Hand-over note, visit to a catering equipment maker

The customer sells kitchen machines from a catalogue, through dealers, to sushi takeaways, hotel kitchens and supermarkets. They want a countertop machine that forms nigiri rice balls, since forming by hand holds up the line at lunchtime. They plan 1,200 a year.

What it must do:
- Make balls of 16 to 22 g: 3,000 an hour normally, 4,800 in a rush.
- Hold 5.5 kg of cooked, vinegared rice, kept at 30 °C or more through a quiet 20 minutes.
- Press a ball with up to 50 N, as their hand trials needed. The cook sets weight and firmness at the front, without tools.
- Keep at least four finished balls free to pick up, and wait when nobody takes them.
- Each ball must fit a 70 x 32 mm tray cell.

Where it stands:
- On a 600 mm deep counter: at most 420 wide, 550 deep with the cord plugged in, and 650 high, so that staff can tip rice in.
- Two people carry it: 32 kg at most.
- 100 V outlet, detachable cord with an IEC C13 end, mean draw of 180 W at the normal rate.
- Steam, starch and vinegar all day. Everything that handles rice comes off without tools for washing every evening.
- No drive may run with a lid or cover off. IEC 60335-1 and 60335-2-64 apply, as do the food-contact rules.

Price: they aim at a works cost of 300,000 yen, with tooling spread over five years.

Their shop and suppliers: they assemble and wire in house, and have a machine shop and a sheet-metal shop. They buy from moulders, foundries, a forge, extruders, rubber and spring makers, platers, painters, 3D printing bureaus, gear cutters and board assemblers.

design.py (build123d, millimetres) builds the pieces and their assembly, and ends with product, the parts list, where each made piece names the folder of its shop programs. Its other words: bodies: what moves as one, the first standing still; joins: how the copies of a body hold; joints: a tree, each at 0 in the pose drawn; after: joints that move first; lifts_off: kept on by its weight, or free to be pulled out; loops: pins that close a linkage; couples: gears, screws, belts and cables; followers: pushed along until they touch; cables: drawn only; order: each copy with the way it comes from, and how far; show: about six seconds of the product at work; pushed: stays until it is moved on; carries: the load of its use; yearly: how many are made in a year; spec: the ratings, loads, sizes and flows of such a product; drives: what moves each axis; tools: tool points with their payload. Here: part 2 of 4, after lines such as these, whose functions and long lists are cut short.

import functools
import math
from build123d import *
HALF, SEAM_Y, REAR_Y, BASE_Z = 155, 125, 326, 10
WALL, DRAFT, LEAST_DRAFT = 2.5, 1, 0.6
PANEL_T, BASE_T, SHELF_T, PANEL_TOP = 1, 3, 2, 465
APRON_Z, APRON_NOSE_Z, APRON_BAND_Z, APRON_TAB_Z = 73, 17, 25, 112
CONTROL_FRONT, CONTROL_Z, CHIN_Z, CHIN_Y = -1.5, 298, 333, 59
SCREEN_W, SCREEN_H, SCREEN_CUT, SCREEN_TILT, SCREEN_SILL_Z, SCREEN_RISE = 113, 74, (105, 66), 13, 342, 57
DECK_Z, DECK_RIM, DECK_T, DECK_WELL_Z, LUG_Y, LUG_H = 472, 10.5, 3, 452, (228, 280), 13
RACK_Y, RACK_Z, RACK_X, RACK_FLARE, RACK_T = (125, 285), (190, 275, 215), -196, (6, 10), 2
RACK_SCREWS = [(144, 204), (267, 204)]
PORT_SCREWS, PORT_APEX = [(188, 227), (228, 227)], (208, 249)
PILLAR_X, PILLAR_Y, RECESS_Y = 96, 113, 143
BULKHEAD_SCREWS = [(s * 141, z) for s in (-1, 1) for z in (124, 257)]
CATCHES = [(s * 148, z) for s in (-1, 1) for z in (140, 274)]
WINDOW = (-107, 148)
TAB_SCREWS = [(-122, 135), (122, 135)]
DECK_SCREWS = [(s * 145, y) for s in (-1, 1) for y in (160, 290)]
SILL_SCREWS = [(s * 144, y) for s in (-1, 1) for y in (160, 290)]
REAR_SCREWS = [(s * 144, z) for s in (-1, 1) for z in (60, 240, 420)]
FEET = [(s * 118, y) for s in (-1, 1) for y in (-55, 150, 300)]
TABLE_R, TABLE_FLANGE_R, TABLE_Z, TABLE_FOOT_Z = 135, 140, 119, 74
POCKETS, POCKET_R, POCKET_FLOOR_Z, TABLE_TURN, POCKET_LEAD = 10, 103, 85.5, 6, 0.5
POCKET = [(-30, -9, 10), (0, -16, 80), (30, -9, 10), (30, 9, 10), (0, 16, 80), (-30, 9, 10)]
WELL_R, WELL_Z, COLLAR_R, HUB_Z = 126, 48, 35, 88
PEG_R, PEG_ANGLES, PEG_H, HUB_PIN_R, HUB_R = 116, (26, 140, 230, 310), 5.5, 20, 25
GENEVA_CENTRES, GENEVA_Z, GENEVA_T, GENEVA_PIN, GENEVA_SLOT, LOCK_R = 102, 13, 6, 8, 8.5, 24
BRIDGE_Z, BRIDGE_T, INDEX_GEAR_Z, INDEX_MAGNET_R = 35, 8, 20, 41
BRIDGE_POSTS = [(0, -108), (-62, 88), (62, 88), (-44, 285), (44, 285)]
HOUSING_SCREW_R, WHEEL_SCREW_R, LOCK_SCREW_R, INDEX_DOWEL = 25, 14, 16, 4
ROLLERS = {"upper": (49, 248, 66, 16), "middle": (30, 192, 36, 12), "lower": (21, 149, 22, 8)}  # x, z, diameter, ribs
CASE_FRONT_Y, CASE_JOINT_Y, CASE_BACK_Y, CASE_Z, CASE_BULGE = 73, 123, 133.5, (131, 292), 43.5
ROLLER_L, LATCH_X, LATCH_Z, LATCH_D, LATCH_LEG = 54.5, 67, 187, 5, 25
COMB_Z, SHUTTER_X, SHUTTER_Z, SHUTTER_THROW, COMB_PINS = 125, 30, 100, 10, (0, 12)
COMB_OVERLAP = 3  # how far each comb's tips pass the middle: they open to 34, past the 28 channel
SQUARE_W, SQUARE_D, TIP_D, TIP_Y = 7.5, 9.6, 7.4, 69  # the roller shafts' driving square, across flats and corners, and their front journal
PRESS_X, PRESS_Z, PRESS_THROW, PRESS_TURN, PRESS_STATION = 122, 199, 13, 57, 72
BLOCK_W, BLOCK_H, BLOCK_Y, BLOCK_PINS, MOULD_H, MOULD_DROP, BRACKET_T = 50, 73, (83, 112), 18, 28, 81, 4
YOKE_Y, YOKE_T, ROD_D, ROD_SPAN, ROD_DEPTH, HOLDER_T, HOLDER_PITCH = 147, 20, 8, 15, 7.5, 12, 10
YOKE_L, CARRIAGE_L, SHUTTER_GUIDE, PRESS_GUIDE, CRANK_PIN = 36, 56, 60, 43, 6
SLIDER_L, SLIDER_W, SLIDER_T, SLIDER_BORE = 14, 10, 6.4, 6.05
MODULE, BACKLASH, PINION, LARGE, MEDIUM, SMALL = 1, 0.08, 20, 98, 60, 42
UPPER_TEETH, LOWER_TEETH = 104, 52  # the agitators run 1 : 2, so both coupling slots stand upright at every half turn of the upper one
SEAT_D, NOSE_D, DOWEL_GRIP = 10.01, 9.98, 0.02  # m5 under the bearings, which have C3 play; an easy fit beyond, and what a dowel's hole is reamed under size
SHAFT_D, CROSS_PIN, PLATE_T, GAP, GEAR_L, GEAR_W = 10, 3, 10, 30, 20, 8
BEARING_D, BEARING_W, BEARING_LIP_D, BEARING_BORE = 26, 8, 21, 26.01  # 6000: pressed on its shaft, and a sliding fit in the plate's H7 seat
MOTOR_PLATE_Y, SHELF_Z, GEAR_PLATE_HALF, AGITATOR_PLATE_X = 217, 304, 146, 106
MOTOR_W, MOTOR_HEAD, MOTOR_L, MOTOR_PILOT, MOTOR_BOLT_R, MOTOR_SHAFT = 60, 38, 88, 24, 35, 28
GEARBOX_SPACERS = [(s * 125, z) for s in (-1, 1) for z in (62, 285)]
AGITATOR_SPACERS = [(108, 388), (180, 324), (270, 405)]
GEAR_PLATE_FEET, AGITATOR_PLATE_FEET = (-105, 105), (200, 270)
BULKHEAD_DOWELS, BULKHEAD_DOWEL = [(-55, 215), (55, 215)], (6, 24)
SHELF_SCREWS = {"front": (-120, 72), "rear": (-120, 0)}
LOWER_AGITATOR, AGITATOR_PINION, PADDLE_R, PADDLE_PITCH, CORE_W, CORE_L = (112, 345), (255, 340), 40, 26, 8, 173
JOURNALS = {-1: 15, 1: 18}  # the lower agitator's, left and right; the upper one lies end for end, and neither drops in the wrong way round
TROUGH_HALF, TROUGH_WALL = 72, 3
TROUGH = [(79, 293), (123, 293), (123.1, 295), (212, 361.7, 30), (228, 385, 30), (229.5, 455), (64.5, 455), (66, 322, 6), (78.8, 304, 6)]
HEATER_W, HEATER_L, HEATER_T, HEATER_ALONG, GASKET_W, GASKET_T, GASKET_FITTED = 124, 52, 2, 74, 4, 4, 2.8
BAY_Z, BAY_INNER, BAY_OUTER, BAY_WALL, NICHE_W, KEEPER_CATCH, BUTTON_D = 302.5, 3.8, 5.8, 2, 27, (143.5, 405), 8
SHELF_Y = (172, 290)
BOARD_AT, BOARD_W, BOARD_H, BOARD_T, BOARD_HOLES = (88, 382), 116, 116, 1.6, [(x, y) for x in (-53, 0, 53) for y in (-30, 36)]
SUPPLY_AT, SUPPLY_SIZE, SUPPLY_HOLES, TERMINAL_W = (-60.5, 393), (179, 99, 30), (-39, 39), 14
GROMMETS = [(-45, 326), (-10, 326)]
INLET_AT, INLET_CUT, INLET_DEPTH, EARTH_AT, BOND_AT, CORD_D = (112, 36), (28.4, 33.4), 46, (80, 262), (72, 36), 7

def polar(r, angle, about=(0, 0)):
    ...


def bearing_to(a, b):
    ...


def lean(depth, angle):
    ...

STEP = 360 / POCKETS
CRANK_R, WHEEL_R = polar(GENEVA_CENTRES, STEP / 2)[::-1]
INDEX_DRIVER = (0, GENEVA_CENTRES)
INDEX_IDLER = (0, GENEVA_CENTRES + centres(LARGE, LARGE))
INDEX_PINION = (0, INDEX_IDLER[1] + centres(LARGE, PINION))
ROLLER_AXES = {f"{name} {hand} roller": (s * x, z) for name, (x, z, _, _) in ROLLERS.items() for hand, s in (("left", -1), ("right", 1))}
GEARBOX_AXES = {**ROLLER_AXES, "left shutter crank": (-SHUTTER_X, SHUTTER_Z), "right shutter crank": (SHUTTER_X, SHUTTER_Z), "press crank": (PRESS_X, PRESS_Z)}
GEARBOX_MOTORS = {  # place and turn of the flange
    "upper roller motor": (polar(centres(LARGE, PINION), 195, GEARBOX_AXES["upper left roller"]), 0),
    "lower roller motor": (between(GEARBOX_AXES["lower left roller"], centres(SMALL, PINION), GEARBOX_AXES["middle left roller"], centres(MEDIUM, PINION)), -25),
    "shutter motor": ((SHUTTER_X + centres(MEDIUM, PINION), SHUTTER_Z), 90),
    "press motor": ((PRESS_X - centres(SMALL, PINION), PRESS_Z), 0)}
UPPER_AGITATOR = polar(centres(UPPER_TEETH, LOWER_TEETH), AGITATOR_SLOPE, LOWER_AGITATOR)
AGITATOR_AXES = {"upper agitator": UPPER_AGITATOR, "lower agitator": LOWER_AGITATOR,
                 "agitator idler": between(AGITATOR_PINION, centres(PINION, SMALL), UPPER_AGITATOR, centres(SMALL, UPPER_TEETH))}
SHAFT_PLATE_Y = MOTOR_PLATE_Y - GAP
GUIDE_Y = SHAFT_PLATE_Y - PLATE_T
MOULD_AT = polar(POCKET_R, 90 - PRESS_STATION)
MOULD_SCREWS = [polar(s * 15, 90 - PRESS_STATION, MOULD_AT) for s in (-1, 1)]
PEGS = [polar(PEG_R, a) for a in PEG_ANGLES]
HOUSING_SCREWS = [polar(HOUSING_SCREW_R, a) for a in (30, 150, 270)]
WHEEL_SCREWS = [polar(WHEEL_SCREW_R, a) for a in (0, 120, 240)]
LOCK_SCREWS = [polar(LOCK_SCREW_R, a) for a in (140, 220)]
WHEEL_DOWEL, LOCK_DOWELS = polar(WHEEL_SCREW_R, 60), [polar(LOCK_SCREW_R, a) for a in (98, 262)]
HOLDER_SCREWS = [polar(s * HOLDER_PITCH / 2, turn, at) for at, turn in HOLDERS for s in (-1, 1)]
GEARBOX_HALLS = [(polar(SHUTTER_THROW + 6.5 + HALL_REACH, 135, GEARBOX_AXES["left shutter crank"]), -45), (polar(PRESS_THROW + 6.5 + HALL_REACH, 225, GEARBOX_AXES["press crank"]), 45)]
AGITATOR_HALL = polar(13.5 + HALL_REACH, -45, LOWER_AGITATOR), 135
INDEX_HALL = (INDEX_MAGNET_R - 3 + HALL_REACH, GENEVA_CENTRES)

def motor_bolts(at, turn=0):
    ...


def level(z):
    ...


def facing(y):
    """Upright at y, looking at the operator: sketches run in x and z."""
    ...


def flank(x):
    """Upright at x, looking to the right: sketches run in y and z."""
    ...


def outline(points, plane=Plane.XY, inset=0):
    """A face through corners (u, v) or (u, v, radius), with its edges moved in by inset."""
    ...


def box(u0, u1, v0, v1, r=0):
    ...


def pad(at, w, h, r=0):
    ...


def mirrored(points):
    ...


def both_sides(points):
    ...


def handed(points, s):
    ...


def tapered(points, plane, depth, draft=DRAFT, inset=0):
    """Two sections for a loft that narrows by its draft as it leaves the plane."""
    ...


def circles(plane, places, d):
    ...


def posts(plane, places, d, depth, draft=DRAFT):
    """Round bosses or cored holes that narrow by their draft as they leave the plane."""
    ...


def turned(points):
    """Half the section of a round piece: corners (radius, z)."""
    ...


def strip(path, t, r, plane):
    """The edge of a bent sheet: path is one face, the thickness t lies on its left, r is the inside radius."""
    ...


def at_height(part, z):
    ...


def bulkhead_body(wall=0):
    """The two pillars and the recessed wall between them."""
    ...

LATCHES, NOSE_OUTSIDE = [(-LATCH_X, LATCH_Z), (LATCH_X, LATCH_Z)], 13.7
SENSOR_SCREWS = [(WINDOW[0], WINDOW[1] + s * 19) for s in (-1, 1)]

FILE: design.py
PADS, PAD_MAGNETS = ([(x - math.copysign(inward, x), z) for x, z in CATCHES] for inward in (3.2, 2.2))


def bulkhead_notch(s):
    """For the apron's tab."""
    return tapered(handed(box(HALF - 4.3, HALF + 5, APRON_Z - 5, APRON_TAB_Z + 0.3), s), facing(SEAM_Y), 13, -LEAST_DRAFT)


def bulkhead_moulding():
    axes, back = list(ROLLER_AXES.values()), RECESS_Y + WALL
    with BuildPart() as p:
        add(bulkhead_body())
        add(bulkhead_body(WALL), mode=Mode.SUBTRACT)
        for s in (-1, 1):
            extrude(outline(handed(box(HALF - 3.5, HALF + 5, SEAM_Y - 0.2, back + 1), s), level(APRON_Z - 1)), 240, mode=Mode.SUBTRACT)  # the side panels follow on
            loft(bulkhead_notch(s), ruled=True, mode=Mode.SUBTRACT)
            extrude(outline(pad((s * TAB_SCREWS[1][0], RECESS_Y - 7.5), 16, 15), level(CONTROL_Z - 1)), 1)  # seat for the control cover's tab
        add(posts(facing(RECESS_Y + 1), axes, 23.4, RECESS_Y + 1 - CASE_BACK_Y))  # seal housings, whose noses locate the roller plate
        extrude(circles(facing(CASE_BACK_Y), axes, NOSE_OUTSIDE), 2.2)
        add(posts(facing(back), axes, 18, back - CASE_BACK_Y - WALL, LEAST_DRAFT), mode=Mode.SUBTRACT)
        extrude(circles(facing(back), axes, 10.6), 20, mode=Mode.SUBTRACT)
        add(posts(facing(back - 1), LATCHES, 11, back - 1 - GUIDE_Y, LEAST_DRAFT))  # these bear on the shaft plate
        add(posts(facing(RECESS_Y), LATCHES, 6.2, RECESS_Y - GUIDE_Y, LEAST_DRAFT), mode=Mode.SUBTRACT)
        add(posts(facing(back - 1), BULKHEAD_DOWELS, 11.6, back - 0.5 - GUIDE_Y, LEAST_DRAFT))  # a hole and a slot on the gearbox's dowels centre the seals on their shafts
        for at, length in zip(BULKHEAD_DOWELS, (0.35, 1.3)):
            loft(tapered(pad(at, BULKHEAD_DOWEL[0] + length, BULKHEAD_DOWEL[0] + 0.35, 3.1), facing(GUIDE_Y), GUIDE_Y - back, 0.5), ruled=True, mode=Mode.SUBTRACT)
        add(posts(facing(PILLAR_Y + 1), BULKHEAD_SCREWS, 10.6, PILLAR_Y + 1 - SEAM_Y))
        extrude(circles(facing(PILLAR_Y), BULKHEAD_SCREWS, 13), -0.8, mode=Mode.SUBTRACT)
        add(posts(facing(PILLAR_Y), BULKHEAD_SCREWS, 5.9, PILLAR_Y - SEAM_Y), mode=Mode.SUBTRACT)  # wide, so that the dowels alone place it
        for at in PADS:  # the cover's magnets land on these
            extrude(outline(pad(at, 14.4, 14.4, 1.5), facing(PILLAR_Y)), 3)
        extrude(circles(facing(PILLAR_Y), PAD_MAGNETS, 8.1), 3, mode=Mode.SUBTRACT)
        add(posts(facing(PILLAR_Y), PAD_MAGNETS[::3], 8.1, -WALL, -LEAST_DRAFT), mode=Mode.SUBTRACT)  # for the cover switches, low left and high right
        extrude(circles(facing(PILLAR_Y), [(s * 126, 283) for s in (-1, 1)], 11), 1.2)
        add(posts(facing(PILLAR_Y + 1), SENSOR_SCREWS, 6.4, -8))
        extrude(circles(facing(PILLAR_Y + 9), SENSOR_SCREWS, 2.2), 7, mode=Mode.SUBTRACT)
        with BuildSketch(facing(PILLAR_Y)):
            with Locations(WINDOW):
                RectangleRounded(7, 16, 1)
            with Locations((PRESS_X, PRESS_Z)):
                SlotCenterToCenter(2 * (BLOCK_PINS + PRESS_THROW), 12, rotation=90)
        extrude(amount=-WALL, mode=Mode.SUBTRACT)
        with BuildSketch(facing(RECESS_Y)):  # for the combs' pins
            with Locations(*((s * (SHUTTER_X + COMB_PINS[1] / 2), COMB_Z) for s in (-1, 1))):
                SlotCenterToCenter(2 * SHUTTER_THROW + COMB_PINS[1], 6.5)
        extrude(amount=-WALL, mode=Mode.SUBTRACT)
    return p.part


def make_bulkhead():
    with BuildPart() as p:
        add(bulkhead_moulding())
        extrude(circles(level(CONTROL_Z + 1), TAB_SCREWS, 4.5), -6, mode=Mode.SUBTRACT)
    return p.part


# ---- Roller case, rollers and combs
def case_body(depth, wall=0, ears=False, top=CASE_Z[1]):
    """The roller case's outline, from its joint face."""
    joint, (x, z, _, _) = facing(CASE_JOINT_Y), ROLLERS["upper"]
    ear = [(66, LATCH_Z - 11), (77, LATCH_Z - 11), (77, LATCH_Z + 11), (69, LATCH_Z + 11)] if ears else [(66, LATCH_Z - 11), (69, LATCH_Z + 11)]
    with BuildPart() as p:
        loft(tapered(both_sides([(68, CASE_Z[0] - 20 * bool(wall)), *ear, (69, 225), (77, 270), (77, top)]), joint, depth, LEAST_DRAFT, wall), ruled=True)
        add(posts(joint, [(-x, z), (x, z)], 2 * (CASE_BULGE - wall), depth, LEAST_DRAFT))
        for s in (-1, 1):
            loft(tapered(handed([(LATCH_X - 8.5, LATCH_Z - 8.5, 8.4), (95, LATCH_Z - 8.5), (95, LATCH_Z + 8.5), (LATCH_X - 8.5, LATCH_Z + 8.5, 8.4)], s), joint, depth, -LEAST_DRAFT, -wall), ruled=True, mode=Mode.SUBTRACT)
    return p.part


def stage_axes(stage):
    x, z, _, _ = ROLLERS[stage]
    return [(-x, z), (x, z)]


CASE_PLAY = {"upper": 1, "middle": 0.4, "lower": 1}  # the middle shafts place the plates; the other holes leave room for heat and shrinkage


def make_rear_roller_plate():
    depth = CASE_JOINT_Y - CASE_BACK_Y
    with BuildPart() as p:
        add(case_body(depth, ears=True))
        add(posts(facing(CASE_JOINT_Y), [(s * (LATCH_X + 7.7), LATCH_Z - 11.3) for s in (-1, 1)], 5, depth, LEAST_DRAFT))  # beads on the lower ears
        add(case_body(depth + WALL, WALL), mode=Mode.SUBTRACT)
        for stage, play in CASE_PLAY.items():
            extrude(circles(facing(CASE_BACK_Y), stage_axes(stage), NOSE_OUTSIDE + play), WALL, mode=Mode.SUBTRACT)
    return p.part


DEFLECTOR = [(60, 276.3), (77, 289), (77, 292.2), (60, 279.5)]
CHEEK_TIES = [[(32, 213.2), (72, 200.6), (72, 203.2), (32, 215.8)], [(20, 166.8), (70, 156.4), (70, 159), (20, 169.4)], box(15.5, 70, CASE_Z[0] + 1, CASE_Z[0] + 3.6)]


def make_front_roller_plate():
    """Closes the rice channel and carries the shafts' ends"""
    depth, inside = CASE_JOINT_Y - CASE_FRONT_Y, facing(CASE_FRONT_Y + WALL)
    reach, stages = -ROLLER_L - 0.5, list(ROLLERS.values())
    with BuildPart() as p:
        add(case_body(depth))
        add(case_body(depth - WALL, WALL, top=CASE_Z[1] + 20), mode=Mode.SUBTRACT)
        extrude(outline(box(-58, 58, TABLE_Z + 2, CASE_Z[0] + 2, 2), inside), WALL)  # keeps the combs' pins in the yokes
        with BuildPart():
            with BuildPart():  # deflectors shut the way behind the upper rollers, and a web ties each cheek to the side wall
                for s in (-1, 1):
                    for web in (DEFLECTOR, *CHEEK_TIES):
                        loft(tapered(handed(web, s), inside, reach, 0.5, -0.15), ruled=True)
                with BuildPart(mode=Mode.INTERSECT):
                    add([case_body(depth, 1), case_body(CASE_JOINT_Y - CASE_BACK_Y, WALL + 0.3)])
            for s in (-1, 1):  # cheeks close the channel between the rollers
                for a, b in zip(stages, stages[1:]):
                    way = bearing_to(b, a)
                    loft(tapered(handed([polar(off, way + 90, at) for at, off in ((b, 4), (a, 4), (a, 7.4), (b, 7.4))], s), inside, reach, 0.5), ruled=True)
                loft(tapered(handed(box(14, 17.4, CASE_Z[0], stages[2][1]), s), inside, reach, 0.5), ruled=True)
            for stage, (_, _, d, _) in ROLLERS.items():
                add(posts(inside, stage_axes(stage), d + 1.2, reach, -0.5), mode=Mode.SUBTRACT)
        add(posts(facing(CASE_FRONT_Y), ROLLER_AXES.values(), TIP_D + 5.8, 6))
        for stage, play in CASE_PLAY.items():
            add(posts(inside, stage_axes(stage), TIP_D + play + 0.1, 6 + WALL, LEAST_DRAFT), mode=Mode.SUBTRACT)
    return p.part


def roller(stage):
    """Ribbed, cored from both ends, with a square bore; the middle lies at z = 0"""
    d, ribs = ROLLERS[stage][2:]
    height = 3 if d > 30 else 2.4
    root, half = d / 2 - height, ROLLER_L / 2
    with BuildPart() as p:
        add(posts(Plane.XY, [(0, 0)], 2 * root, half, LEAST_DRAFT))
        with BuildPart(mode=Mode.PRIVATE) as rib:
            loft(tapered([(root - 1, -1.4), (d / 2, -0.75), (d / 2, 0.75), (root - 1, 1.4)], Plane.XY, half, LEAST_DRAFT), ruled=True)
        with PolarLocations(0, ribs):
            add(rib.part)
        if d > 30:
            revolve(turned([(7.4, 1.25), (root - 2.6, 1.25), (root - 2.3, half), (7.1, half)]), Axis.Z, mode=Mode.SUBTRACT)
        with BuildPart(mode=Mode.SUBTRACT):
            add(posts(Plane.XY, [(0, 0)], SQUARE_D + 0.15, half, -0.5))
            loft(tapered(pad((0, 0), SQUARE_W + 0.15, SQUARE_W + 0.15), Plane.XY, half, -0.5), ruled=True, mode=Mode.INTERSECT)
        mirror(about=Plane.XY)
    return p.part


def make_upper_roller():
    return roller("upper")


def make_middle_roller():
    return roller("middle")


def make_lower_roller():
    return roller("lower")


COMB_PIN_D, COMB_Y, COMB_PIN_Y = 5, (CASE_FRONT_Y + WALL + 0.5, RECESS_Y - 1), (78, 162)


def comb(s):
    """Moulded over its two pins; x = 0 is the inner pin. The teeth stand 15 out from its back, and pass between those of the other comb."""
    (front, back), tip = COMB_Y, -(SHUTTER_X - SHUTTER_THROW) - COMB_OVERLAP
    pins = [(s * x, 0) for x in COMB_PINS]
    with BuildPart() as p:
        with BuildSketch(level(-1.25)):
            add(outline(handed(box(-8, COMB_PINS[1] + 13, front, CASE_BACK_Y - 3, 2), s)))
            for k in range(6):
                y = front + 2.4 + 4.5 * (s > 0) + 9 * k
                add(outline(handed([(-7, y - 2), (tip, y - 1.2, 1), (tip, y + 1.2, 1), (-7, y + 2)], s)))
        extrude(amount=2.5)
        for x, _ in pins:
            revolve(outline([(x, front), (x + 4.4, front + 0.3, 1), (x + 4.4, back - 0.2), (x, back)]), Axis((x, 0, 0), (0, 1, 0)))
        extrude(circles(facing(COMB_PIN_Y[0]), pins, COMB_PIN_D), COMB_PIN_Y[0] - back, mode=Mode.SUBTRACT)
    return p.part


def make_left_comb():
    return comb(-1)


def make_right_comb():
    return comb(1)


# ---- Press
BLOCK_R, BLOCK_KEY, BLOCK_BORE, BLOCK_BORE_L, KNOB_Y, KNOB_DEPTH = 8, 30.3, 10.1, 24, 98, 20
BRACKET_SCREWS, BRACKET_THREAD, MOULD_LEAD = [(s * 9.5, 102) for s in (-1, 1)], (13.5, 16), (0.8, 4)
TAB_Z, ARM_Z, MOULD_ROOF = 10 - BLOCK_H / 2, MOULD_H - MOULD_DROP, 12


def make_press_block():
    """Block, bracket and mould stay together, and come off as one. It is pushed home on the pins' ends and held by the thumb screw."""
    with BuildPart() as p:
        extrude(outline([(-BLOCK_W / 2, BLOCK_Y[0], BLOCK_R), (BLOCK_W / 2, BLOCK_Y[0], BLOCK_R), (BLOCK_W / 2, BLOCK_Y[1]), (-BLOCK_W / 2, BLOCK_Y[1])], level(-BLOCK_H / 2)), BLOCK_H)
        extrude(outline(box(-BLOCK_KEY / 2, BLOCK_KEY / 2, -BLOCK_H / 2, TAB_Z), facing(BLOCK_Y[0])), BLOCK_Y[0] - BLOCK_Y[1], mode=Mode.SUBTRACT)  # keys the bracket
        extrude(circles(facing(BLOCK_Y[1]), [(0, -BLOCK_PINS), (0, BLOCK_PINS)], BLOCK_BORE), BLOCK_BORE_L, mode=Mode.SUBTRACT)
        extrude(circles(level(BLOCK_H / 2), [(0, KNOB_Y)], 4.5), -KNOB_DEPTH, mode=Mode.SUBTRACT)
        add([Pos(*at, TAB_Z) * tapped_hole(4, 3.3, *BRACKET_THREAD) for at in BRACKET_SCREWS], mode=Mode.SUBTRACT)
    return p.part


def make_press_bracket():
    over = lambda u, v, r: (*polar(v, 180 - PRESS_STATION, polar(u, 90 - PRESS_STATION, (MOULD_AT[0] - PRESS_X, MOULD_AT[1]))), r)
    leg = BLOCK_Y[0]
    with BuildPart() as p:
        extrude(strip([(leg + 28, TAB_Z), (leg, TAB_Z), (leg, ARM_Z + BRACKET_T), (leg - 8, ARM_Z + BRACKET_T)], BRACKET_T, BRACKET_T, flank(-15)), 30)
        extrude(outline([(-15, leg - 8), (-15, 50, 10), over(-27, 11, 8), over(-27, -10, 8), over(36, -10, 10), (15, 50, 20), (15, leg - 8)], level(ARM_Z)), BRACKET_T)
        extrude(circles(level(TAB_Z), BRACKET_SCREWS, 4.5), -BRACKET_T, mode=Mode.SUBTRACT)
        extrude(circles(level(ARM_Z), [(x - PRESS_X, y) for x, y in MOULD_SCREWS], 5.5), BRACKET_T, mode=Mode.SUBTRACT)  # wide, so that the mould is centred in a pocket before it is screwed down
    return p.part


def arch(z):
    return facing(20) * Face(Wire([Edge.make_three_point_arc((-31, z - 8), (0, z), (31, z - 8)), *(Edge.make_line(a, b) for a, b in (((31, z - 8), (31, -1)), ((31, -1), (-31, -1)), ((-31, -1), (-31, z - 8))))]))


def make_upper_mould():
    """Stands on its rim. An arched roof shapes the ball's back"""
    bosses = [(-15, 0), (15, 0)]
    with BuildPart() as p:
        loft([*tapered(POCKET, level(MOULD_H), MOULD_LEAD[1] - MOULD_H, LEAST_DRAFT, 0.5), outline(POCKET, level(0), 0.8 + MOULD_LEAD[0])], ruled=True)  # with a lead-in at the rim
        with BuildPart(mode=Mode.SUBTRACT):
            loft(tapered(POCKET, level(0), 14, 3, 2.4), ruled=True)
            extrude(arch(MOULD_ROOF), 40, dir=(0, -1, 0), mode=Mode.INTERSECT)
        with BuildPart(mode=Mode.SUBTRACT):
            loft(tapered(POCKET, level(MOULD_H), -MOULD_H, LEAST_DRAFT, 2.8), ruled=True)
            extrude(arch(MOULD_ROOF + WALL), 40, dir=(0, -1, 0), mode=Mode.SUBTRACT)
            add(posts(level(MOULD_H), bosses, 9, -20, -LEAST_DRAFT), mode=Mode.SUBTRACT)
        add(posts(level(MOULD_H), bosses, 5.04, -14, LEAST_DRAFT), mode=Mode.SUBTRACT)  # for M4 inserts
    return p.part


# ---- Lower hopper and agitators
OUTLET_Z, TROUGH_Z = TROUGH[0][1], DECK_WELL_Z + 3


def trough_half(z):
    return TROUGH_HALF + lean(z - OUTLET_Z, LEAST_DRAFT)


def trough_body(wall=0):
    with BuildPart() as p:
        extrude(outline(TROUGH, flank(-100), -wall), 200)
        extrude(outline(both_sides([(TROUGH_HALF + wall, OUTLET_Z), (trough_half(TROUGH_Z) + wall, TROUGH_Z)]), facing(0)), -300, mode=Mode.INTERSECT)
    return p.part


def seat(at, half):
    top = TROUGH_Z + 2
    return [(at[0] - half, at[1] - half, half - 0.1), (at[0] + half, at[1] - half, half - 0.1), (at[0] + half + lean(top - at[1], LEAST_DRAFT), top), (at[0] - half - lean(top - at[1], LEAST_DRAFT), top)]


def journals(s):
    """The two journals on this side: place and diameter."""
    return [(LOWER_AGITATOR, JOURNALS[s]), (UPPER_AGITATOR, JOURNALS[-s])]


def u_seats():
    return [Solid.extrude(outline(seat(at, d / 2 + 0.15), flank(s * 60)), (s * (CORE_L / 2 - 58), 0, 0)) for s in (-1, 1) for at, d in journals(s)]


def trough_moulding():
    with BuildPart() as p:
        add(trough_body(TROUGH_WALL))
        extrude(outline(box(-98, 98, 56, 239, 7), level(DECK_WELL_Z)), 3)
        add(trough_body(), mode=Mode.SUBTRACT)
        add(u_seats(), mode=Mode.SUBTRACT)
        with BuildPart():  # guides and stops for the comb guide
            for s in (-1, 1):
                loft(tapered(handed(box(67, 75, 70, 73.4), s), level(312), 56, LEAST_DRAFT), ruled=True)
                loft(tapered(handed(box(69, 75, 64, 72), s), level(312), 14, LEAST_DRAFT), ruled=True)
            add(trough_body(1), mode=Mode.INTERSECT)
    return p.part


def make_lower_hopper():
    with BuildPart() as p:
        add(trough_moulding())
        extrude(circles(flank(-80), [KEEPER_CATCH], BUTTON_D + 0.5), 160, mode=Mode.SUBTRACT)  # for the keepers' buttons
    return p.part


def make_agitator():
    """Moulded over its square core. Turned end for end, its paddles pass between those of its twin."""
    arm = [(7, -7, 2), (PADDLE_R, -3, 2.6), (PADDLE_R, 3, 2.6)]
    star = [(*polar(math.hypot(u, v), bearing_to((0, 0), (u, v)) + 90 * k), r) for k in range(4) for u, v, r in arm]
    sleeve, collar, r = CORE_L / 2 - 8, 69.4, min(JOURNALS.values()) / 2
    end = lambda d: [(sleeve, 0), (sleeve - 0.3, d / 2), (collar, d / 2), (collar - 0.2, 13, 0.8), (collar - 2.6, 13, 0.8), (collar - 2.8, r)]
    with BuildPart() as paddle:
        extrude(outline(star, flank(-2)), 4)
        extrude(outline(both_sides([(1.2, -PADDLE_R - 1), (1.8, 0), (1.2, PADDLE_R + 1)]), facing(50)), 100, mode=Mode.INTERSECT)
    with BuildPart() as p:
        revolve(outline([*end(JOURNALS[1]), *mirrored(end(JOURNALS[-1]))]), Axis.X)
        with Locations(*((PADDLE_PITCH * (k - 2.25), 0, 0) for k in range(5))):
            add(paddle.part)
        extrude(outline(pad((0, 0), CORE_W, CORE_W), flank(-CORE_L / 2)), CORE_L, mode=Mode.SUBTRACT)
    return p.part


def make_agitator_core():
    with BuildPart() as p:
        with BuildSketch(Plane.YZ):
            Rectangle(CORE_W, CORE_W)
        extrude(amount=CORE_L / 2, both=True)
    return p.part


def keeper(side):
    """Shuts both U seats and holds the agitators down; x = 0 lies on the hopper's wall, z = 0 on its rim."""
    catch_y, catch_z = KEEPER_CATCH[0], KEEPER_CATCH[1] - TROUGH_Z
    (low_y, low_z, _), (high_y, high_z, _) = axes = [(y, z - TROUGH_Z, d) for (y, z), d in journals(side)]
    with BuildPart() as p:
        with BuildSketch(flank(-WALL)):
            add(outline([(low_y - 13, low_z, 2), (low_y + 13, low_z, 2), (low_y + 13, -26, 8), (high_y - 13, -26, 8), (high_y - 13, high_z, 2), (high_y + 13, high_z, 2), (high_y + 13, 2.5), (low_y - 13, 2.5)]))
            add(outline(box(catch_y - 7, catch_y + 7, catch_z - 7, -20, 4)))  # the catch's tongue
            for y, z, d in axes:
                with Locations((y, z)):
                    Circle(d / 2 + 0.3, mode=Mode.SUBTRACT)
        extrude(amount=WALL)
        with BuildPart():  # its button snaps into the hopper's wall, and is pressed in from outside to let go
            extrude(circles(flank(0), [(catch_y, catch_z)], BUTTON_D), 2.7)
            extrude(outline([(0, catch_z - 4.2), (2.7, catch_z + 1), (2.7, catch_z + 5), (0, catch_z + 5)], facing(catch_y + 5)), 10, mode=Mode.INTERSECT)
        for y, z, d in axes:
            for s in (-1, 1):
                extrude(outline(box(y + s * (d / 2 - 1.1) - 0.9, y + s * (d / 2 - 1.1) + 0.9, z + d / 2 + 1.5, 0.5), flank(0)), 3)
        loft(tapered(box(low_y - 13, high_y + 13, 0, 2.5), flank(0), 18, LEAST_DRAFT), ruled=True)  # lies on the hopper's flange
        if side < 0:
            mirror(about=Plane.YZ, mode=Mode.REPLACE)
    return p.part


def make_left_keeper():
    return keeper(-1)


def make_right_keeper():
    return keeper(1)


def make_comb_guide():
    """Its teeth strip the lower agitator. Upside down, its handle would keep it out of the guides."""
    with BuildPart() as p:
        with BuildSketch():
            add(outline(both_sides([(71.7, -20, 1.5), (71.7, 20, 1.5), (15, 20, 5), (15, 94, 8)])))
        extrude(amount=3)
        with BuildPart(mode=Mode.PRIVATE) as tooth:
            loft([outline(box(-1.4, 1.4, -17, 8), level(3)), outline(box(-0.9, 0.9, -5, 0), level(33))], ruled=True)
        with Locations(*((PADDLE_PITCH * (k - 2.25), 0, 0) for k in range(5))):
            add(tooth.part)
    return p.part


def make_port_cap():
    middle = PORT_APEX[0], PORT_SCREWS[0][1]
    holes = [(y - middle[0], 0) for y, _ in PORT_SCREWS]
    with BuildPart() as p:
        extrude(outline([(*at, 0.01) for at in (*holes, (0, PORT_APEX[1] - middle[1]))], inset=-7), WALL)
        fillet(at_height(p, WALL), 1.2)
        extrude(circles(Plane.XY, holes, 4.5), WALL, mode=Mode.SUBTRACT)
    return p.part


# ---- Sheet metal
CLINCH_HOLE = 5.4  # for an M4 self-clinching nut


def make_right_panel():
    back, inner = REAR_Y - PANEL_T, HALF - 21
    flanges = [  # the plane that the bend is drawn in, its outer face, its length, and the relief in the web
        (level(80), [(HALF - 24, SEAM_Y), (HALF, SEAM_Y), (HALF, SEAM_Y + 3)], 210, box(SEAM_Y, SEAM_Y + 3, 78.8, 291.2)),
        (level(32), [(HALF, back - 3), (HALF, back), (inner, back)], 411, box(back - 3, back, 30.8, 444.2)),
        (facing(302), [(inner, BASE_Z), (HALF, BASE_Z), (HALF, BASE_Z + 3)], 156, box(144.8, 303.2, BASE_Z, BASE_Z + 3)),
        (facing(302), [(HALF, PANEL_TOP - 3), (HALF, PANEL_TOP), (inner, PANEL_TOP)], 156, box(144.8, 303.2, PANEL_TOP - 3, PANEL_TOP))]
    right = lambda places: [at for at in places if at[0] > 0]
    with BuildPart() as p:
        with BuildSketch(flank(HALF - PANEL_T)):
            add(outline(box(SEAM_Y, back, BASE_Z, PANEL_TOP)))
            add([outline(relief) for *_, relief in flanges], mode=Mode.SUBTRACT)
            with Locations(*RACK_SCREWS, *PORT_SCREWS):
                Circle(CLINCH_HOLE / 2, mode=Mode.SUBTRACT)
            with Locations((PORT_APEX[0], PORT_APEX[1] - 13)):
                Circle(10, mode=Mode.SUBTRACT)  # port for the options
        extrude(amount=PANEL_T)
        for plane, path, length, _ in flanges:
            extrude(strip(path, PANEL_T, PANEL_T, plane), length)
        for plane, places in ((facing(SEAM_Y + PANEL_T), BULKHEAD_SCREWS), (facing(back), REAR_SCREWS), (level(BASE_Z), SILL_SCREWS), (level(PANEL_TOP - PANEL_T), DECK_SCREWS)):
            extrude(circles(plane, right(places), CLINCH_HOLE), PANEL_T, mode=Mode.SUBTRACT)
    return p.part


def make_left_panel():
    with BuildPart() as p:
        add(mirror(make_right_panel(), Plane.YZ, mode=Mode.PRIVATE))
    return p.part


def make_rear_panel():
    """With air slots low down and behind the supply"""
    with BuildPart() as p:
        with BuildSketch():
            add(outline(box(-HALF, HALF, BASE_Z - BASE_T, PANEL_TOP, 1.5)))
            with Locations(*REAR_SCREWS):
                Circle(2.25, mode=Mode.SUBTRACT)
            with Locations(INLET_AT):
                Rectangle(*INLET_CUT, mode=Mode.SUBTRACT)
            with Locations(BOND_AT):
                Circle(2, mode=Mode.SUBTRACT)
            with Locations((-60, 90), (-60, 395)), GridLocations(60, 10, 2, 6):
                SlotOverall(50, 3.5, mode=Mode.SUBTRACT)
        extrude(amount=PANEL_T)
    return p.part


GEARBOX_FEET = [(x, y) for y in (SHAFT_PLATE_Y - PLATE_T / 2, MOTOR_PLATE_Y + PLATE_T / 2) for x in GEAR_PLATE_FEET]


def make_base_plate():
    """Everything stands on it"""
    with BuildPart() as p:
        with BuildSketch():
            add(outline(both_sides([(HALF - 4, -128, 80), (HALF - 4, REAR_Y - PANEL_T - 0.5, 3)])))
            for places, d in ((FEET, CLINCH_HOLE), (SILL_SCREWS, 4.5), (PEGS + BRIDGE_POSTS + GEARBOX_FEET, 5.5), ([EARTH_AT], 4)):
                with Locations(*places):
                    Circle(d / 2, mode=Mode.SUBTRACT)
        extrude(amount=BASE_T)
    return p.part


SHELF_TOP = SHELF_Z + SHELF_T
BOARD = Plane((BOARD_AT[0], SHELF_Y[1] + 8 - SHELF_T, BOARD_AT[1]), (-1, 0, 0), (0, 1, 0))
BOARD_POSTS = [(BOARD_AT[0] - x, BOARD_AT[1] + y) for x, y in BOARD_HOLES]
SUPPLY_SCREWS = [(SUPPLY_AT[0] + x, SUPPLY_AT[1]) for x in SUPPLY_HOLES]
SHELF_FIXINGS = [(x, SHAFT_PLATE_Y - PLATE_T / 2) for x in SHELF_SCREWS["front"]] + [(x, MOTOR_PLATE_Y + PLATE_T / 2) for x in SHELF_SCREWS["rear"]]
AGITATOR_FIXINGS = [(x, y) for x in (AGITATOR_PLATE_X - PLATE_T / 2, AGITATOR_PLATE_X + GAP + PLATE_T / 2) for y in AGITATOR_PLATE_FEET]


def make_shelf():
    """Carries the agitator drive; its wall shields the supply and the board"""
    front, back = SHELF_Y
    with BuildPart() as p:
        extrude(strip([(front, SHELF_Z), (back, SHELF_Z), (back, 444)], SHELF_T, SHELF_T, flank(-GEAR_PLATE_HALF - 1)), 2 * GEAR_PLATE_HALF + 2)
        extrude(circles(level(SHELF_Z), SHELF_FIXINGS + AGITATOR_FIXINGS, 5.5), SHELF_T, mode=Mode.SUBTRACT)
        for places, d in ((BOARD_POSTS, 4.2), (SUPPLY_SCREWS, 3.4), (GROMMETS, 22)):
            extrude(circles(facing(back), places, d), SHELF_T, mode=Mode.SUBTRACT)
    return p.part


def make_lid_rack():
    (front, back), (bottom, top, inner), (out, up) = RACK_Y, RACK_Z, RACK_FLARE
    with BuildPart() as p:
        extrude(strip([(RACK_X - out, top + up), (RACK_X, top), (RACK_X, bottom), (-HALF, bottom), (-HALF, inner)], RACK_T, RACK_T, facing(back)), back - front)
        fillet(p.edges().filter_by(lambda e: abs(e.length - RACK_T) < 0.01 and (e.center().Z > top + up / 2 or abs(e.center().Z - inner) < 0.01)), 4)
        extrude(circles(flank(-HALF), RACK_SCREWS, 4.5), -RACK_T, mode=Mode.SUBTRACT)
        extrude(circles(flank(RACK_X), RACK_SCREWS, 11), RACK_T, mode=Mode.SUBTRACT)  # the driver reaches through these
    return p.part


FLOOR_SLOPE = bearing_to(TROUGH[2], TROUGH[3])
HEATER = Plane((0, *polar(TROUGH_WALL, FLOOR_SLOPE - 90, polar(HEATER_ALONG, FLOOR_SLOPE, TROUGH[2]))), (1, 0, 0), (0, *polar(1, FLOOR_SLOPE - 90)))  # under the lower hopper's floor, looking down


def make_heater_plate():
    """Floats on its gasket against the lower hopper's sloping floor, and touches no other metal"""
    with BuildPart() as p:
        with BuildSketch():
            RectangleRounded(HEATER_W, HEATER_L, 2)
        extrude(amount=HEATER_T)
    return p.part


def make_heater_gasket():
    """Soft silicone sponge, squeezed 30 percent: it presses the plate up with about 8 N, insulates it, and seals the bay's window"""
    with BuildPart() as p:
        with BuildSketch():
            RectangleRounded(HEATER_W, HEATER_L, 2)
            RectangleRounded(HEATER_W - 2 * GASKET_W, HEATER_L - 2 * GASKET_W, 2, mode=Mode.SUBTRACT)
        extrude(amount=GASKET_T)
    return p.part


SCREEN_DEPTH, CLAMP_T, SCREEN_SCREWS = 23, 1.5, [(-30, 0), (30, 0)]


def make_screen_clamp():
    """Draws the touch screen's bezel onto the cover; drawn in the screen's frame"""
    back, half = -SCREEN_DEPTH - CLAMP_T, SCREEN_CUT[0] / 2 + 4
    with BuildPart() as p:
        extrude(strip([(-half, -WALL), (-half, back), (half, back), (half, -WALL)], CLAMP_T, CLAMP_T, facing(14)), 28)
        extrude(circles(level(back), SCREEN_SCREWS, 4.5), CLAMP_T, mode=Mode.SUBTRACT)
    return p.part


# ---- Gear plates and bridge
SPIGOT_D, SPIGOT_L, EDGE_HOLE, STUD_HOLE, MAGNET_HOLE = 8, 2, (12, 15), (10, 13), (4.1, 2)


def bearing_seat():
    """For a 6000 bearing, from the face at z = 0 down through the plate."""
    r = BEARING_BORE / 2
    return Solid.revolve(turned([(0, 0), (r + 0.5, 0), (r, -0.5), (r, -BEARING_W), (BEARING_LIP_D / 2, -BEARING_W), (BEARING_LIP_D / 2, -PLATE_T), (0, -PLATE_T)]), 360, Axis.Z)

def gear_plate(shape, windows, axes, spacers, motors=(), tapped_holes=(), edges=(), dowels=()):
    """A plate of a gearbox. With motors its seats open upward, without them downward. tapped_holes: (place, size); edges: (place, way) of M5 holes in its rim."""
    face = level(PLATE_T) if motors else Plane((0, 0, 0), (1, 0, 0), (0, 0, -1))
    on_face = lambda places: [(x, y if motors else -y) for x, y in places]
    with BuildPart() as p:
        with BuildSketch():
            add(outline(shape))
            add([outline(window) for window in windows], mode=Mode.SUBTRACT)
            for at, d in [*tapped_holes, *((at, BULKHEAD_DOWEL[0] - DOWEL_GRIP) for at in dowels), *((at, 5.5 if motors else 5) for at in spacers), *((at, MOTOR_PILOT) for at, _ in motors), *((bolt, 4) for motor in motors for bolt in motor_bolts(*motor))]:
                with Locations(at):
                    Circle(d / 2, mode=Mode.SUBTRACT)
        extrude(amount=PLATE_T)
        add([face * Pos(*at) * bearing_seat() for at in on_face(axes)], mode=Mode.SUBTRACT)
        extrude(circles(face, on_face(spacers), SPIGOT_D), -SPIGOT_L - 0.3, mode=Mode.SUBTRACT)
        for at, way in edges:
            add(edge_hole(at, way), mode=Mode.SUBTRACT)
    return p.part


def tapped_hole(d, core, thread, depth):
    """A blind tapped hole from z = 0 upward, with its drill's point."""
    return Solid.revolve(turned([(0, 0), (d / 2, 0), (d / 2, thread), (core / 2, thread), (core / 2, depth), (0, depth + 0.3 * core)]), 360, Axis.Z)


def edge_hole(at, way):
    return Plane((*at, PLATE_T / 2), z_dir=(0, way, 0)) * tapped_hole(5, 4.2, *EDGE_HOLE)


GEAR_PLATE = both_sides([(75, 52, 12), (75, BASE_Z), (131, BASE_Z), (131, 22, 4), (GEAR_PLATE_HALF, 22, 3), (GEAR_PLATE_HALF, SHELF_Z, 3)])
AGITATOR_PLATE = [(90, 314, 6), (168, 314, 4), (176, SHELF_TOP), (284, SHELF_TOP), (284, 420, 10), (150, 420, 20), (90, 398, 10)]
GEARBOX_WINDOWS = [box(-134, -92, 80, 150, 10), box(-26, 26, 218, 280, 10)]
PLATES = {
    "shaft plate": dict(shape=GEAR_PLATE, windows=[*GEARBOX_WINDOWS, box(-134, -82, 162, 268, 10), box(84, 134, 80, 134, 10), box(70, 96, 202, 278, 10), box(-74, -46, 138, 174, 8), box(46, 82, 140, 172, 8)], axes=list(GEARBOX_AXES.values()), spacers=GEARBOX_SPACERS,
                        tapped_holes=[*((at, 4) for at in HOLDER_SCREWS), *((at, 8) for at in LATCHES), *((at, 3) for at, _ in GEARBOX_HALLS)], dowels=BULKHEAD_DOWELS,
                        edges=[*(((x, BASE_Z), 1) for x in GEAR_PLATE_FEET), *(((x, SHELF_Z), -1) for x in SHELF_SCREWS["front"])]),
    "motor plate": dict(shape=GEAR_PLATE, windows=[*GEARBOX_WINDOWS, box(72, 112, 240, 292, 10), box(108, 136, 80, 160, 10), box(-134, -102, 162, 192, 10), box(-82, -54, 66, 120, 10)], axes=list(GEARBOX_AXES.values()), spacers=GEARBOX_SPACERS, motors=list(GEARBOX_MOTORS.values()),
                        edges=[*(((x, BASE_Z), 1) for x in GEAR_PLATE_FEET), *(((x, SHELF_Z), -1) for x in SHELF_SCREWS["rear"])]),
    "agitator motor plate": dict(shape=AGITATOR_PLATE, windows=[box(205, 252, 382, 410, 10)], axes=list(AGITATOR_AXES.values()), spacers=AGITATOR_SPACERS, motors=[(AGITATOR_PINION, 0)],
                                 tapped_holes=[(AGITATOR_HALL[0], 3)], edges=[((y, SHELF_TOP), 1) for y in AGITATOR_PLATE_FEET]),
    "agitator end plate": dict(shape=AGITATOR_PLATE, windows=[box(205, 252, 368, 410, 10), box(136, 166, 326, 368, 10)], axes=list(AGITATOR_AXES.values()), spacers=AGITATOR_SPACERS,
                               edges=[((y, SHELF_TOP), 1) for y in AGITATOR_PLATE_FEET])}


def make_shaft_plate():
    return gear_plate(**PLATES["shaft plate"])


def make_motor_plate():
    return gear_plate(**PLATES["motor plate"])


def make_agitator_motor_plate():
    return gear_plate(**PLATES["agitator motor plate"])


def make_agitator_end_plate():
    return gear_plate(**PLATES["agitator end plate"])


BRIDGE = both_sides([(12, -120, 10), (36, -10, 40), (73, 80, 10), (73, 112, 10), (24, 135, 15), (24, 215, 15), (54, 235, 10), (54, 296, 8)])
BRIDGE_WINDOWS = [[(-18, 40, 6), (18, 40, 6), (42, 84, 6), (-42, 84, 6)]]
STUDS, HOUSING_PILOT, BRIDGE_HOLE, SINK_R = [INDEX_DRIVER, INDEX_IDLER], 40, 26, 5.6


def make_bridge():
    """Carries the spindle, the two gear studs and the table's motor on one machined plate."""
    with BuildPart() as p:
        with BuildSketch():
            add(outline(BRIDGE))
            add([outline(window) for window in BRIDGE_WINDOWS], mode=Mode.SUBTRACT)
            for places, d in (([(0, 0)], BRIDGE_HOLE), ([INDEX_PINION], MOTOR_PILOT), (STUDS, SPIGOT_D), (HOUSING_SCREWS, 4.5), (motor_bolts(INDEX_PINION), 4), ([INDEX_HALL], 3)):
                with Locations(*places):
                    Circle(d / 2, mode=Mode.SUBTRACT)
        extrude(amount=BRIDGE_T)
        extrude(circles(level(BRIDGE_T), [(0, 0)], HOUSING_PILOT), -2, mode=Mode.SUBTRACT)
        with Locations(*((*at, BRIDGE_T) for at in BRIDGE_POSTS)):
            CounterSinkHole(2.75, SINK_R, counter_sink_angle=90)
        with Locations(*((*at, BRIDGE_T) for at in STUDS)):
            CounterSinkHole(SPIGOT_D / 2, SINK_R, counter_sink_angle=90)
    return p.part


# ---- Gears
def toothed(teeth, z):
    """Involute teeth of 20 degrees, one of them on the x axis."""
    pitch = MODULE * teeth / 2
    base, root, tip = pitch * math.cos(math.radians(20)), pitch - 1.25 * MODULE, pitch + MODULE
    involute = lambda r: math.tan(math.acos(min(base / r, 1))) - math.acos(min(base / r, 1))
    half = lambda r: math.degrees((math.pi * MODULE / 2 - BACKLASH) / (2 * pitch) + involute(pitch) - involute(r))
    start, edges = max(base, root + 0.3), []
    for k in range(teeth):
        at = lambda r, side, k=k: (*polar(r, 360 * k / teeth + side * half(r)), z)
        middle = (start + tip) / 2
        edges += [Edge.make_line(at(root, -1), at(start, -1)), Edge.make_three_point_arc(at(start, -1), at(middle, -1), at(tip, -1)), Edge.make_line(at(tip, -1), at(tip, 1)),
                  Edge.make_three_point_arc(at(tip, 1), at(middle, 1), at(start, 1)), Edge.make_line(at(start, 1), at(root, 1)), Edge.make_line(at(root, 1), at(root, -1, k + 1))]
    return Face(Wire(edges))


def cross_hole(z, turn=0, d=CROSS_PIN):
    return Solid.make_cylinder(d / 2, 50, Plane((*polar(-25, turn), z), z_dir=(*polar(1, turn), 0)))


def bored(d, z0, z1):
    """The section of a bore with a lead-in at each end."""
    return [(d / 2 + 0.5, z1), (d / 2, z1 - 0.5), (d / 2, z0 + 0.5), (d / 2 + 0.5, z0)]


GEAR_HUB = [(7, 0), (7, 2), (10, 2), (10, GEAR_L - 0.5), (9.5, GEAR_L), *bored(SHAFT_D, 0, GEAR_L)]
GEAR_HOLES = {LARGE: ([polar(30, 60 * k + 30) for k in range(6)], 24), MEDIUM: ([polar(19, 60 * k + 30) for k in range(6)], 12), UPPER_TEETH: ([polar(32, 60 * k + 30) for k in range(6)], 24)}


def gear(teeth):
    """Its pin lies a quarter of a pitch off a tooth, so that two alike mesh with their pins in line."""
    with BuildPart() as p:
        extrude(toothed(teeth, 2), GEAR_W, dir=(0, 0, 1))
        extrude(circles(Plane.XY, [(0, 0)], 13), GEAR_L, mode=Mode.SUBTRACT)
        revolve(turned(GEAR_HUB), Axis.Z)
        if teeth in GEAR_HOLES:
            extrude(circles(level(2), *GEAR_HOLES[teeth]), GEAR_W, mode=Mode.SUBTRACT)
        add(cross_hole(GAP / 2, -90 / teeth), mode=Mode.SUBTRACT)
    return p.part


def make_large_gear():
    return gear(LARGE)


def make_medium_gear():
    return gear(MEDIUM)


def make_small_gear():
    return gear(SMALL)


def make_upper_agitator_gear():
    return gear(UPPER_TEETH)


def make_lower_agitator_gear():
    return gear(LOWER_TEETH)


PINION_HUB, PINION_HUB_D, PINION_FACES = 8, 18, {"short": 10, "long": 28}


def pinion(face):
    with BuildPart() as p:
        extrude(toothed(PINION, PINION_HUB), face, dir=(0, 0, 1))
        extrude(circles(Plane.XY, [(0, 0)], PINION_HUB_D), PINION_HUB)
        revolve(turned([(0, 0), (0, PINION_HUB + face), *bored(SHAFT_D, 0, PINION_HUB + face)]), Axis.Z, mode=Mode.SUBTRACT)
        extrude(circles(Plane.YZ, [(0, PINION_HUB / 2)], 4), PINION_HUB_D / 2, mode=Mode.SUBTRACT)  # M4 set screw
    return p.part


def make_short_pinion():
    return pinion(PINION_FACES["short"])


def make_long_pinion():
    return pinion(PINION_FACES["long"])


INDEX_HUB_D, INDEX_HUB_L = 22, BRIDGE_Z - INDEX_GEAR_Z - 0.3
INDEX_BORE = [(6.5, INDEX_HUB_L), (6, INDEX_HUB_L - 0.5), (6, 4.3), (6.3, 4), (9.5, 4), (9.5, 0)]
INDEX_HOLES, INDEX_MAGNET = ([polar(31, a) for a in (45, 90, 135, 180, 225, 315)], 18), polar(INDEX_MAGNET_R, 270)


def make_index_gear():
    """Serves as idler, and with pin and crescent as the Geneva's driver."""
    with BuildPart() as p:
        extrude(toothed(LARGE, 0), GEAR_W, dir=(0, 0, 1))
        extrude(circles(level(GEAR_W), [(0, 0)], INDEX_HUB_D), INDEX_HUB_L - GEAR_W)
        revolve(turned([(0, 0), (0, INDEX_HUB_L), *INDEX_BORE]), Axis.Z, mode=Mode.SUBTRACT)
        for places, d in (INDEX_HOLES, ([(CRANK_R, 0)], GENEVA_PIN - DOWEL_GRIP), (LOCK_SCREWS, 4), (LOCK_DOWELS, INDEX_DOWEL - DOWEL_GRIP)):
            extrude(circles(Plane.XY, places, d), GEAR_W, mode=Mode.SUBTRACT)
        add(Plane((*INDEX_MAGNET, GEAR_W), z_dir=(0, 0, -1)) * drilled(*MAGNET_HOLE), mode=Mode.SUBTRACT)
    return p.part


def drilled(d, depth):
    """A blind hole from z = 0 upward, with its drill's point."""
    return Solid.revolve(turned([(0, -1), (d / 2, -1), (d / 2, depth), (0, depth + 0.3 * d)]), 360, Axis.Z)


WHEEL_HOLES, SPINDLE_D = ([polar(45, 72 * k + STEP / 2) for k in range(5)], 40), 15
SLOT_ROOT, LOCK_SEAT_R, LOCK_HOLE = GENEVA_CENTRES - CRANK_R - 0.5, LOCK_R + 0.1, 4.5
LOCK_SLOT_L, LOCK_SLOT_W = INDEX_DOWEL + 1, INDEX_DOWEL + 0.03


def make_geneva_wheel():
    with BuildPart() as p:
        with BuildSketch():
            Circle(WHEEL_R)
            with PolarLocations(GENEVA_CENTRES, POCKETS):
                SlotCenterToCenter(2 * (GENEVA_CENTRES - SLOT_ROOT), GENEVA_SLOT, mode=Mode.SUBTRACT)
            with PolarLocations(GENEVA_CENTRES, POCKETS, STEP / 2):
                Circle(LOCK_SEAT_R, mode=Mode.SUBTRACT)
            for places, d in (WHEEL_HOLES, (WHEEL_SCREWS, 4.5), ([WHEEL_DOWEL], INDEX_DOWEL), ([(0, 0)], SPINDLE_D)):
                with Locations(*places):
                    Circle(d / 2, mode=Mode.SUBTRACT)
        extrude(amount=GENEVA_T)
    return p.part


def make_locking_crescent():
    """Holds the Geneva wheel still between steps; a hole and a slot on two dowels centre it on its gear."""
    with BuildPart() as p:
        with BuildSketch() as s:
            Circle(LOCK_R)
            with Locations((GENEVA_CENTRES, 0)):
                Circle(WHEEL_R + 0.8, mode=Mode.SUBTRACT)
            fillet(s.vertices().filter_by(lambda v: v.X > 0), 1)
            with Locations(*LOCK_SCREWS):
                Circle(LOCK_HOLE / 2, mode=Mode.SUBTRACT)
            with Locations(LOCK_DOWELS[0]):
                Circle(INDEX_DOWEL / 2, mode=Mode.SUBTRACT)
            with Locations(LOCK_DOWELS[1]):
                SlotOverall(LOCK_SLOT_L, LOCK_SLOT_W, rotation=90, mode=Mode.SUBTRACT)
        extrude(amount=GENEVA_T)
    return p.part


# ---- Turned pieces
def rod(d, z0, z1, edge=0.5):
    return [(0, z0), (d / 2 - edge, z0), (d / 2, z0 + edge), (d / 2, z1 - edge), (d / 2 - edge, z1), (0, z1)]


SHAFT_START, DISC_Z, DISC_T = 1 - PLATE_T, GAP + PLATE_T + 1, 8
SEAT_END = GAP - SHAFT_START
SHAFT_ENDS = {"roller": MOTOR_PLATE_Y - TIP_Y, "crank": DISC_Z + DISC_T, "idler": SEAT_END}
FLAT_Z = MOTOR_PLATE_Y - CASE_BACK_Y + 3
SEAL_LEAD = [(NOSE_D / 2, FLAT_Z - 2.5), (SQUARE_D / 2, FLAT_Z - 1.5)]  # the seal passes the square freely, and a cone opens its lip
SHAFT_TIP = [(TIP_D / 2, FLAT_Z + ROLLER_L), *rod(TIP_D, 0, SHAFT_ENDS["roller"])[3:5]]


def shaft(kind):
    """Ground for two 6000 bearings; z = 0 is the motor plate's inner face."""
    with BuildPart() as p:
        revolve(turned(rod(SEAT_D, SHAFT_START, SEAT_END)), Axis.Z)
        if kind == "crank":
            revolve(turned(rod(NOSE_D, 0, SHAFT_ENDS[kind])), Axis.Z)
            add(cross_hole(DISC_Z + DISC_T / 2), mode=Mode.SUBTRACT)
        if kind == "roller":
            revolve(turned([(0, 0), (NOSE_D / 2, 0), *SEAL_LEAD, (SQUARE_D / 2, FLAT_Z + ROLLER_L), *SHAFT_TIP, (0, SHAFT_ENDS[kind])]), Axis.Z)
            with BuildSketch(level(FLAT_Z - 0.5)):
                Rectangle(2 * SHAFT_D, 2 * SHAFT_D)
                Rectangle(SQUARE_W, SQUARE_W, mode=Mode.SUBTRACT)
            extrude(amount=80, mode=Mode.SUBTRACT)
        add(cross_hole(GAP / 2), mode=Mode.SUBTRACT)
    return p.part


def make_roller_shaft():
    return shaft("roller")


def make_crank_shaft():
    return shaft("crank")


def make_idler_shaft():
    return shaft("idler")


def revolved(section):
    with BuildPart() as p:
        revolve(turned(section), Axis.Z)
    return p.part


SLEEVE = [(5.1, 0), (7, 0), (7, GAP - GEAR_L - 0.2), (5.1, GAP - GEAR_L - 0.2)]
SPACER = [(2.75, -SPIGOT_L), (3.68, -SPIGOT_L), (3.98, 0.3 - SPIGOT_L), (3.98, 0), (6, 0), (6, GAP), (3.98, GAP), (3.98, GAP + SPIGOT_L - 0.3), (3.68, GAP + SPIGOT_L), (2.75, GAP + SPIGOT_L)]
BEARING_GAP = 10
BEARING_SPACER = [(13, 0), (15.9, 0), (15.9, BEARING_GAP), (13, BEARING_GAP)]
INNER_SPACER_BORE = SPINDLE_D + 0.2
INNER_SPACER = [(9.5, 0), (9.5, 2), (12.5, 2), (12.5, BEARING_GAP - 2), (9.5, BEARING_GAP - 2), (9.5, BEARING_GAP), *bored(INNER_SPACER_BORE, 0, BEARING_GAP)]


def make_gear_sleeve():
    return revolved(SLEEVE)


def make_plate_spacer():
    return revolved(SPACER)


def make_bearing_spacer():
    return revolved(BEARING_SPACER)


def make_inner_spacer():
    """Backs the lower 6002's inner ring as the spindle is pressed in; until then its collar centres it in the bearing spacer."""
    return revolved(INNER_SPACER)


def disc_section(d, length):
    return [(d / 2 - 0.5, 0), (d / 2, 0.5), (d / 2, length - 0.5), (d / 2 - 0.5, length), *bored(SHAFT_D, 0, length)]


def radial(r, turn, z):
    """On a rim, looking inward."""
    return Plane((*polar(r, turn), z), (0, 0, 1), (*polar(-1, turn), 0))


def crank_disc(throw):
    with BuildPart() as p:
        revolve(turned(disc_section(2 * throw + 10, DISC_T)), Axis.Z)
        extrude(circles(Plane.XY, [(0, throw)], CRANK_PIN - DOWEL_GRIP), DISC_T, mode=Mode.SUBTRACT)
        add([cross_hole(DISC_T / 2), radial(throw + 5, 225, DISC_T / 2) * drilled(*MAGNET_HOLE)], mode=Mode.SUBTRACT)
    return p.part


def make_shutter_disc():
    return crank_disc(SHUTTER_THROW)


def make_press_disc():
    return crank_disc(PRESS_THROW)


COUPLING_D, COUPLING_SLOT = 24, CORE_W + 0.8


def make_coupling():
    """The agitator's square core drops into its slot."""
    with BuildPart() as p:
        revolve(turned(disc_section(COUPLING_D, 2 * DISC_T)), Axis.Z)
        extrude(outline(pad((0, 0), COUPLING_SLOT, 30), level(DISC_T)), DISC_T, mode=Mode.SUBTRACT)
        add([cross_hole(DISC_T / 2), radial(COUPLING_D / 2, 45, DISC_T / 2) * drilled(*MAGNET_HOLE)], mode=Mode.SUBTRACT)
    return p.part


BEARING_Z = (BRIDGE_Z + BRIDGE_T - 2, BRIDGE_Z + BRIDGE_T + 17)  # two 6002
WHEEL_TOP, HUB_PIN_Z = GENEVA_Z + GENEVA_T, HUB_Z - 8
SPINDLE = [(0, GENEVA_Z), (6.98, GENEVA_Z), (7.48, GENEVA_Z + 0.5), (7.48, WHEEL_TOP), (19, WHEEL_TOP), (19, WHEEL_TOP + 6), (9.5, WHEEL_TOP + 6), (9.5, BEARING_Z[0]), (7.5025, BEARING_Z[0]),
           (7.5025, HUB_Z + 1), (7, HUB_Z + 1.5), (3.1, HUB_Z + 1.5), (3.1, HUB_Z + 3.5), (4, HUB_Z + 3.5), (4, HUB_Z + 11.1), (3.1, HUB_Z + 12), (0, HUB_Z + 12)]
HOUSING = [(16.5, -1.7), (19.48, -1.7), (19.98, -1.2), (19.98, 0), (30, 0), (30, 8), (20, 8), (20, 28.5), (19.5, 29), (13, 29), (13, 26), (15.995, 26), (15.995, -1.2)]
TABLE_HUB = [(9.5, BEARING_Z[1] + 9), (9.5, HUB_Z - 11), (12, HUB_Z - 11), (12, HUB_Z - 5), (HUB_R, HUB_Z - 5), (HUB_R, HUB_Z - 0.5), (HUB_R - 0.5, HUB_Z), *bored(SPINDLE_D, BEARING_Z[1] + 9, HUB_Z)]
HUB_DOWELS = [polar(s * HUB_PIN_R, STEP / 2) for s in (-1, 1)]
GEAR_STUD = [(0, 0.5), (8, 0.5), (8, 3), (4.98, 3), (4.98, 15), (3.99, 15), (3.99, 18.7), (3.69, 19), (0, 19)]


def make_spindle():
    with BuildPart() as p:
        revolve(turned(SPINDLE), Axis.Z)
        extrude(circles(level(WHEEL_TOP), WHEEL_SCREWS, 4), 6, mode=Mode.SUBTRACT)
        extrude(circles(level(WHEEL_TOP), [WHEEL_DOWEL], INDEX_DOWEL - DOWEL_GRIP), 6, mode=Mode.SUBTRACT)  # clocks the Geneva wheel
        add(cross_hole(HUB_PIN_Z), mode=Mode.SUBTRACT)
    return p.part


def make_spindle_housing():
    with BuildPart() as p:
        revolve(turned(HOUSING), Axis.Z)
        extrude(circles(Plane.XY, HOUSING_SCREWS, 4), 8, mode=Mode.SUBTRACT)
    return p.part


def make_table_hub():
    """Its flange roofs the apron's drip collar."""
    with BuildPart() as p:
        revolve(turned(TABLE_HUB), Axis.Z)
        extrude(circles(level(HUB_Z), HUB_DOWELS, 6 - DOWEL_GRIP), -5, mode=Mode.SUBTRACT)
        add(cross_hole(HUB_PIN_Z), mode=Mode.SUBTRACT)
    return p.part


def make_gear_stud():
    with BuildPart() as p:
        revolve(turned(GEAR_STUD), Axis.Z)
        add(Plane((0, 0, 19), z_dir=(0, 0, -1)) * tapped_hole(5, 4.2, *STUD_HOLE), mode=Mode.SUBTRACT)
    return p.part


PRESS_PIN_D, PRESS_PIN_Y = 10.04, (BLOCK_Y[1] - 24, YOKE_Y + YOKE_T)


def make_press_pin():
    with BuildPart() as p:
        revolve(turned(rod(PRESS_PIN_D, 0, PRESS_PIN_Y[1] - PRESS_PIN_Y[0])), Axis.Z)
        add(cross_hole(PRESS_PIN_Y[1] - KNOB_Y, 90, 4), mode=Mode.SUBTRACT)  # M4, for a thumb screw
        add(cross_hole(YOKE_T / 2, 90), mode=Mode.SUBTRACT)  # pinned in the carriage
    return p.part


SHUTTER_ROD_L, PRESS_ROD_L = 2 * SHUTTER_GUIDE + 14.5, 2 * PRESS_GUIDE + 14.5


def bar(d, length):
    with BuildPart() as p:
        with BuildSketch():
            Circle(d / 2)
        extrude(amount=length / 2, both=True)
    return p.part


def make_comb_pin():
    return bar(COMB_PIN_D, COMB_PIN_Y[1] - COMB_PIN_Y[0])


def make_shutter_rod():
    return bar(ROD_D, SHUTTER_ROD_L)


def make_press_rod():
    return bar(ROD_D, PRESS_ROD_L)


LATCH_BEND, LATCH_THREAD, LATCH_L = 7.5, 14, SHAFT_PLATE_Y - CASE_FRONT_Y + LATCH_D / 2


def make_latch():
    """An L-shaped hand screw: it clamps the front roller plate to the rear one, and is screwed right out to take them off. The M5 end points down."""
    with BuildPart() as p:
        with BuildLine(Plane.XZ):
            FilletPolyline((0, -LATCH_L), (0, 0), (LATCH_LEG, 0), radius=LATCH_BEND)
        with BuildSketch(level(-LATCH_L)):
            Circle(LATCH_D / 2)
        sweep()
    return p.part


# ---- Slides
YOKE_SLOT, YOKE_SLOT_W, SLOT_CORNER, ROD_BORE = 6, SLIDER_W + 0.15, 2.5, ROD_D + 0.1


def make_slide_block():
    """Turns on a crank's pin and slides along y in the cross slot."""
    with BuildPart() as p:
        Box(SLIDER_W, SLIDER_L, SLIDER_T, align=(Align.CENTER, Align.CENTER, Align.MIN))
        extrude(circles(Plane.XY, [(0, 0)], SLIDER_BORE), SLIDER_T, mode=Mode.SUBTRACT)
    return p.part
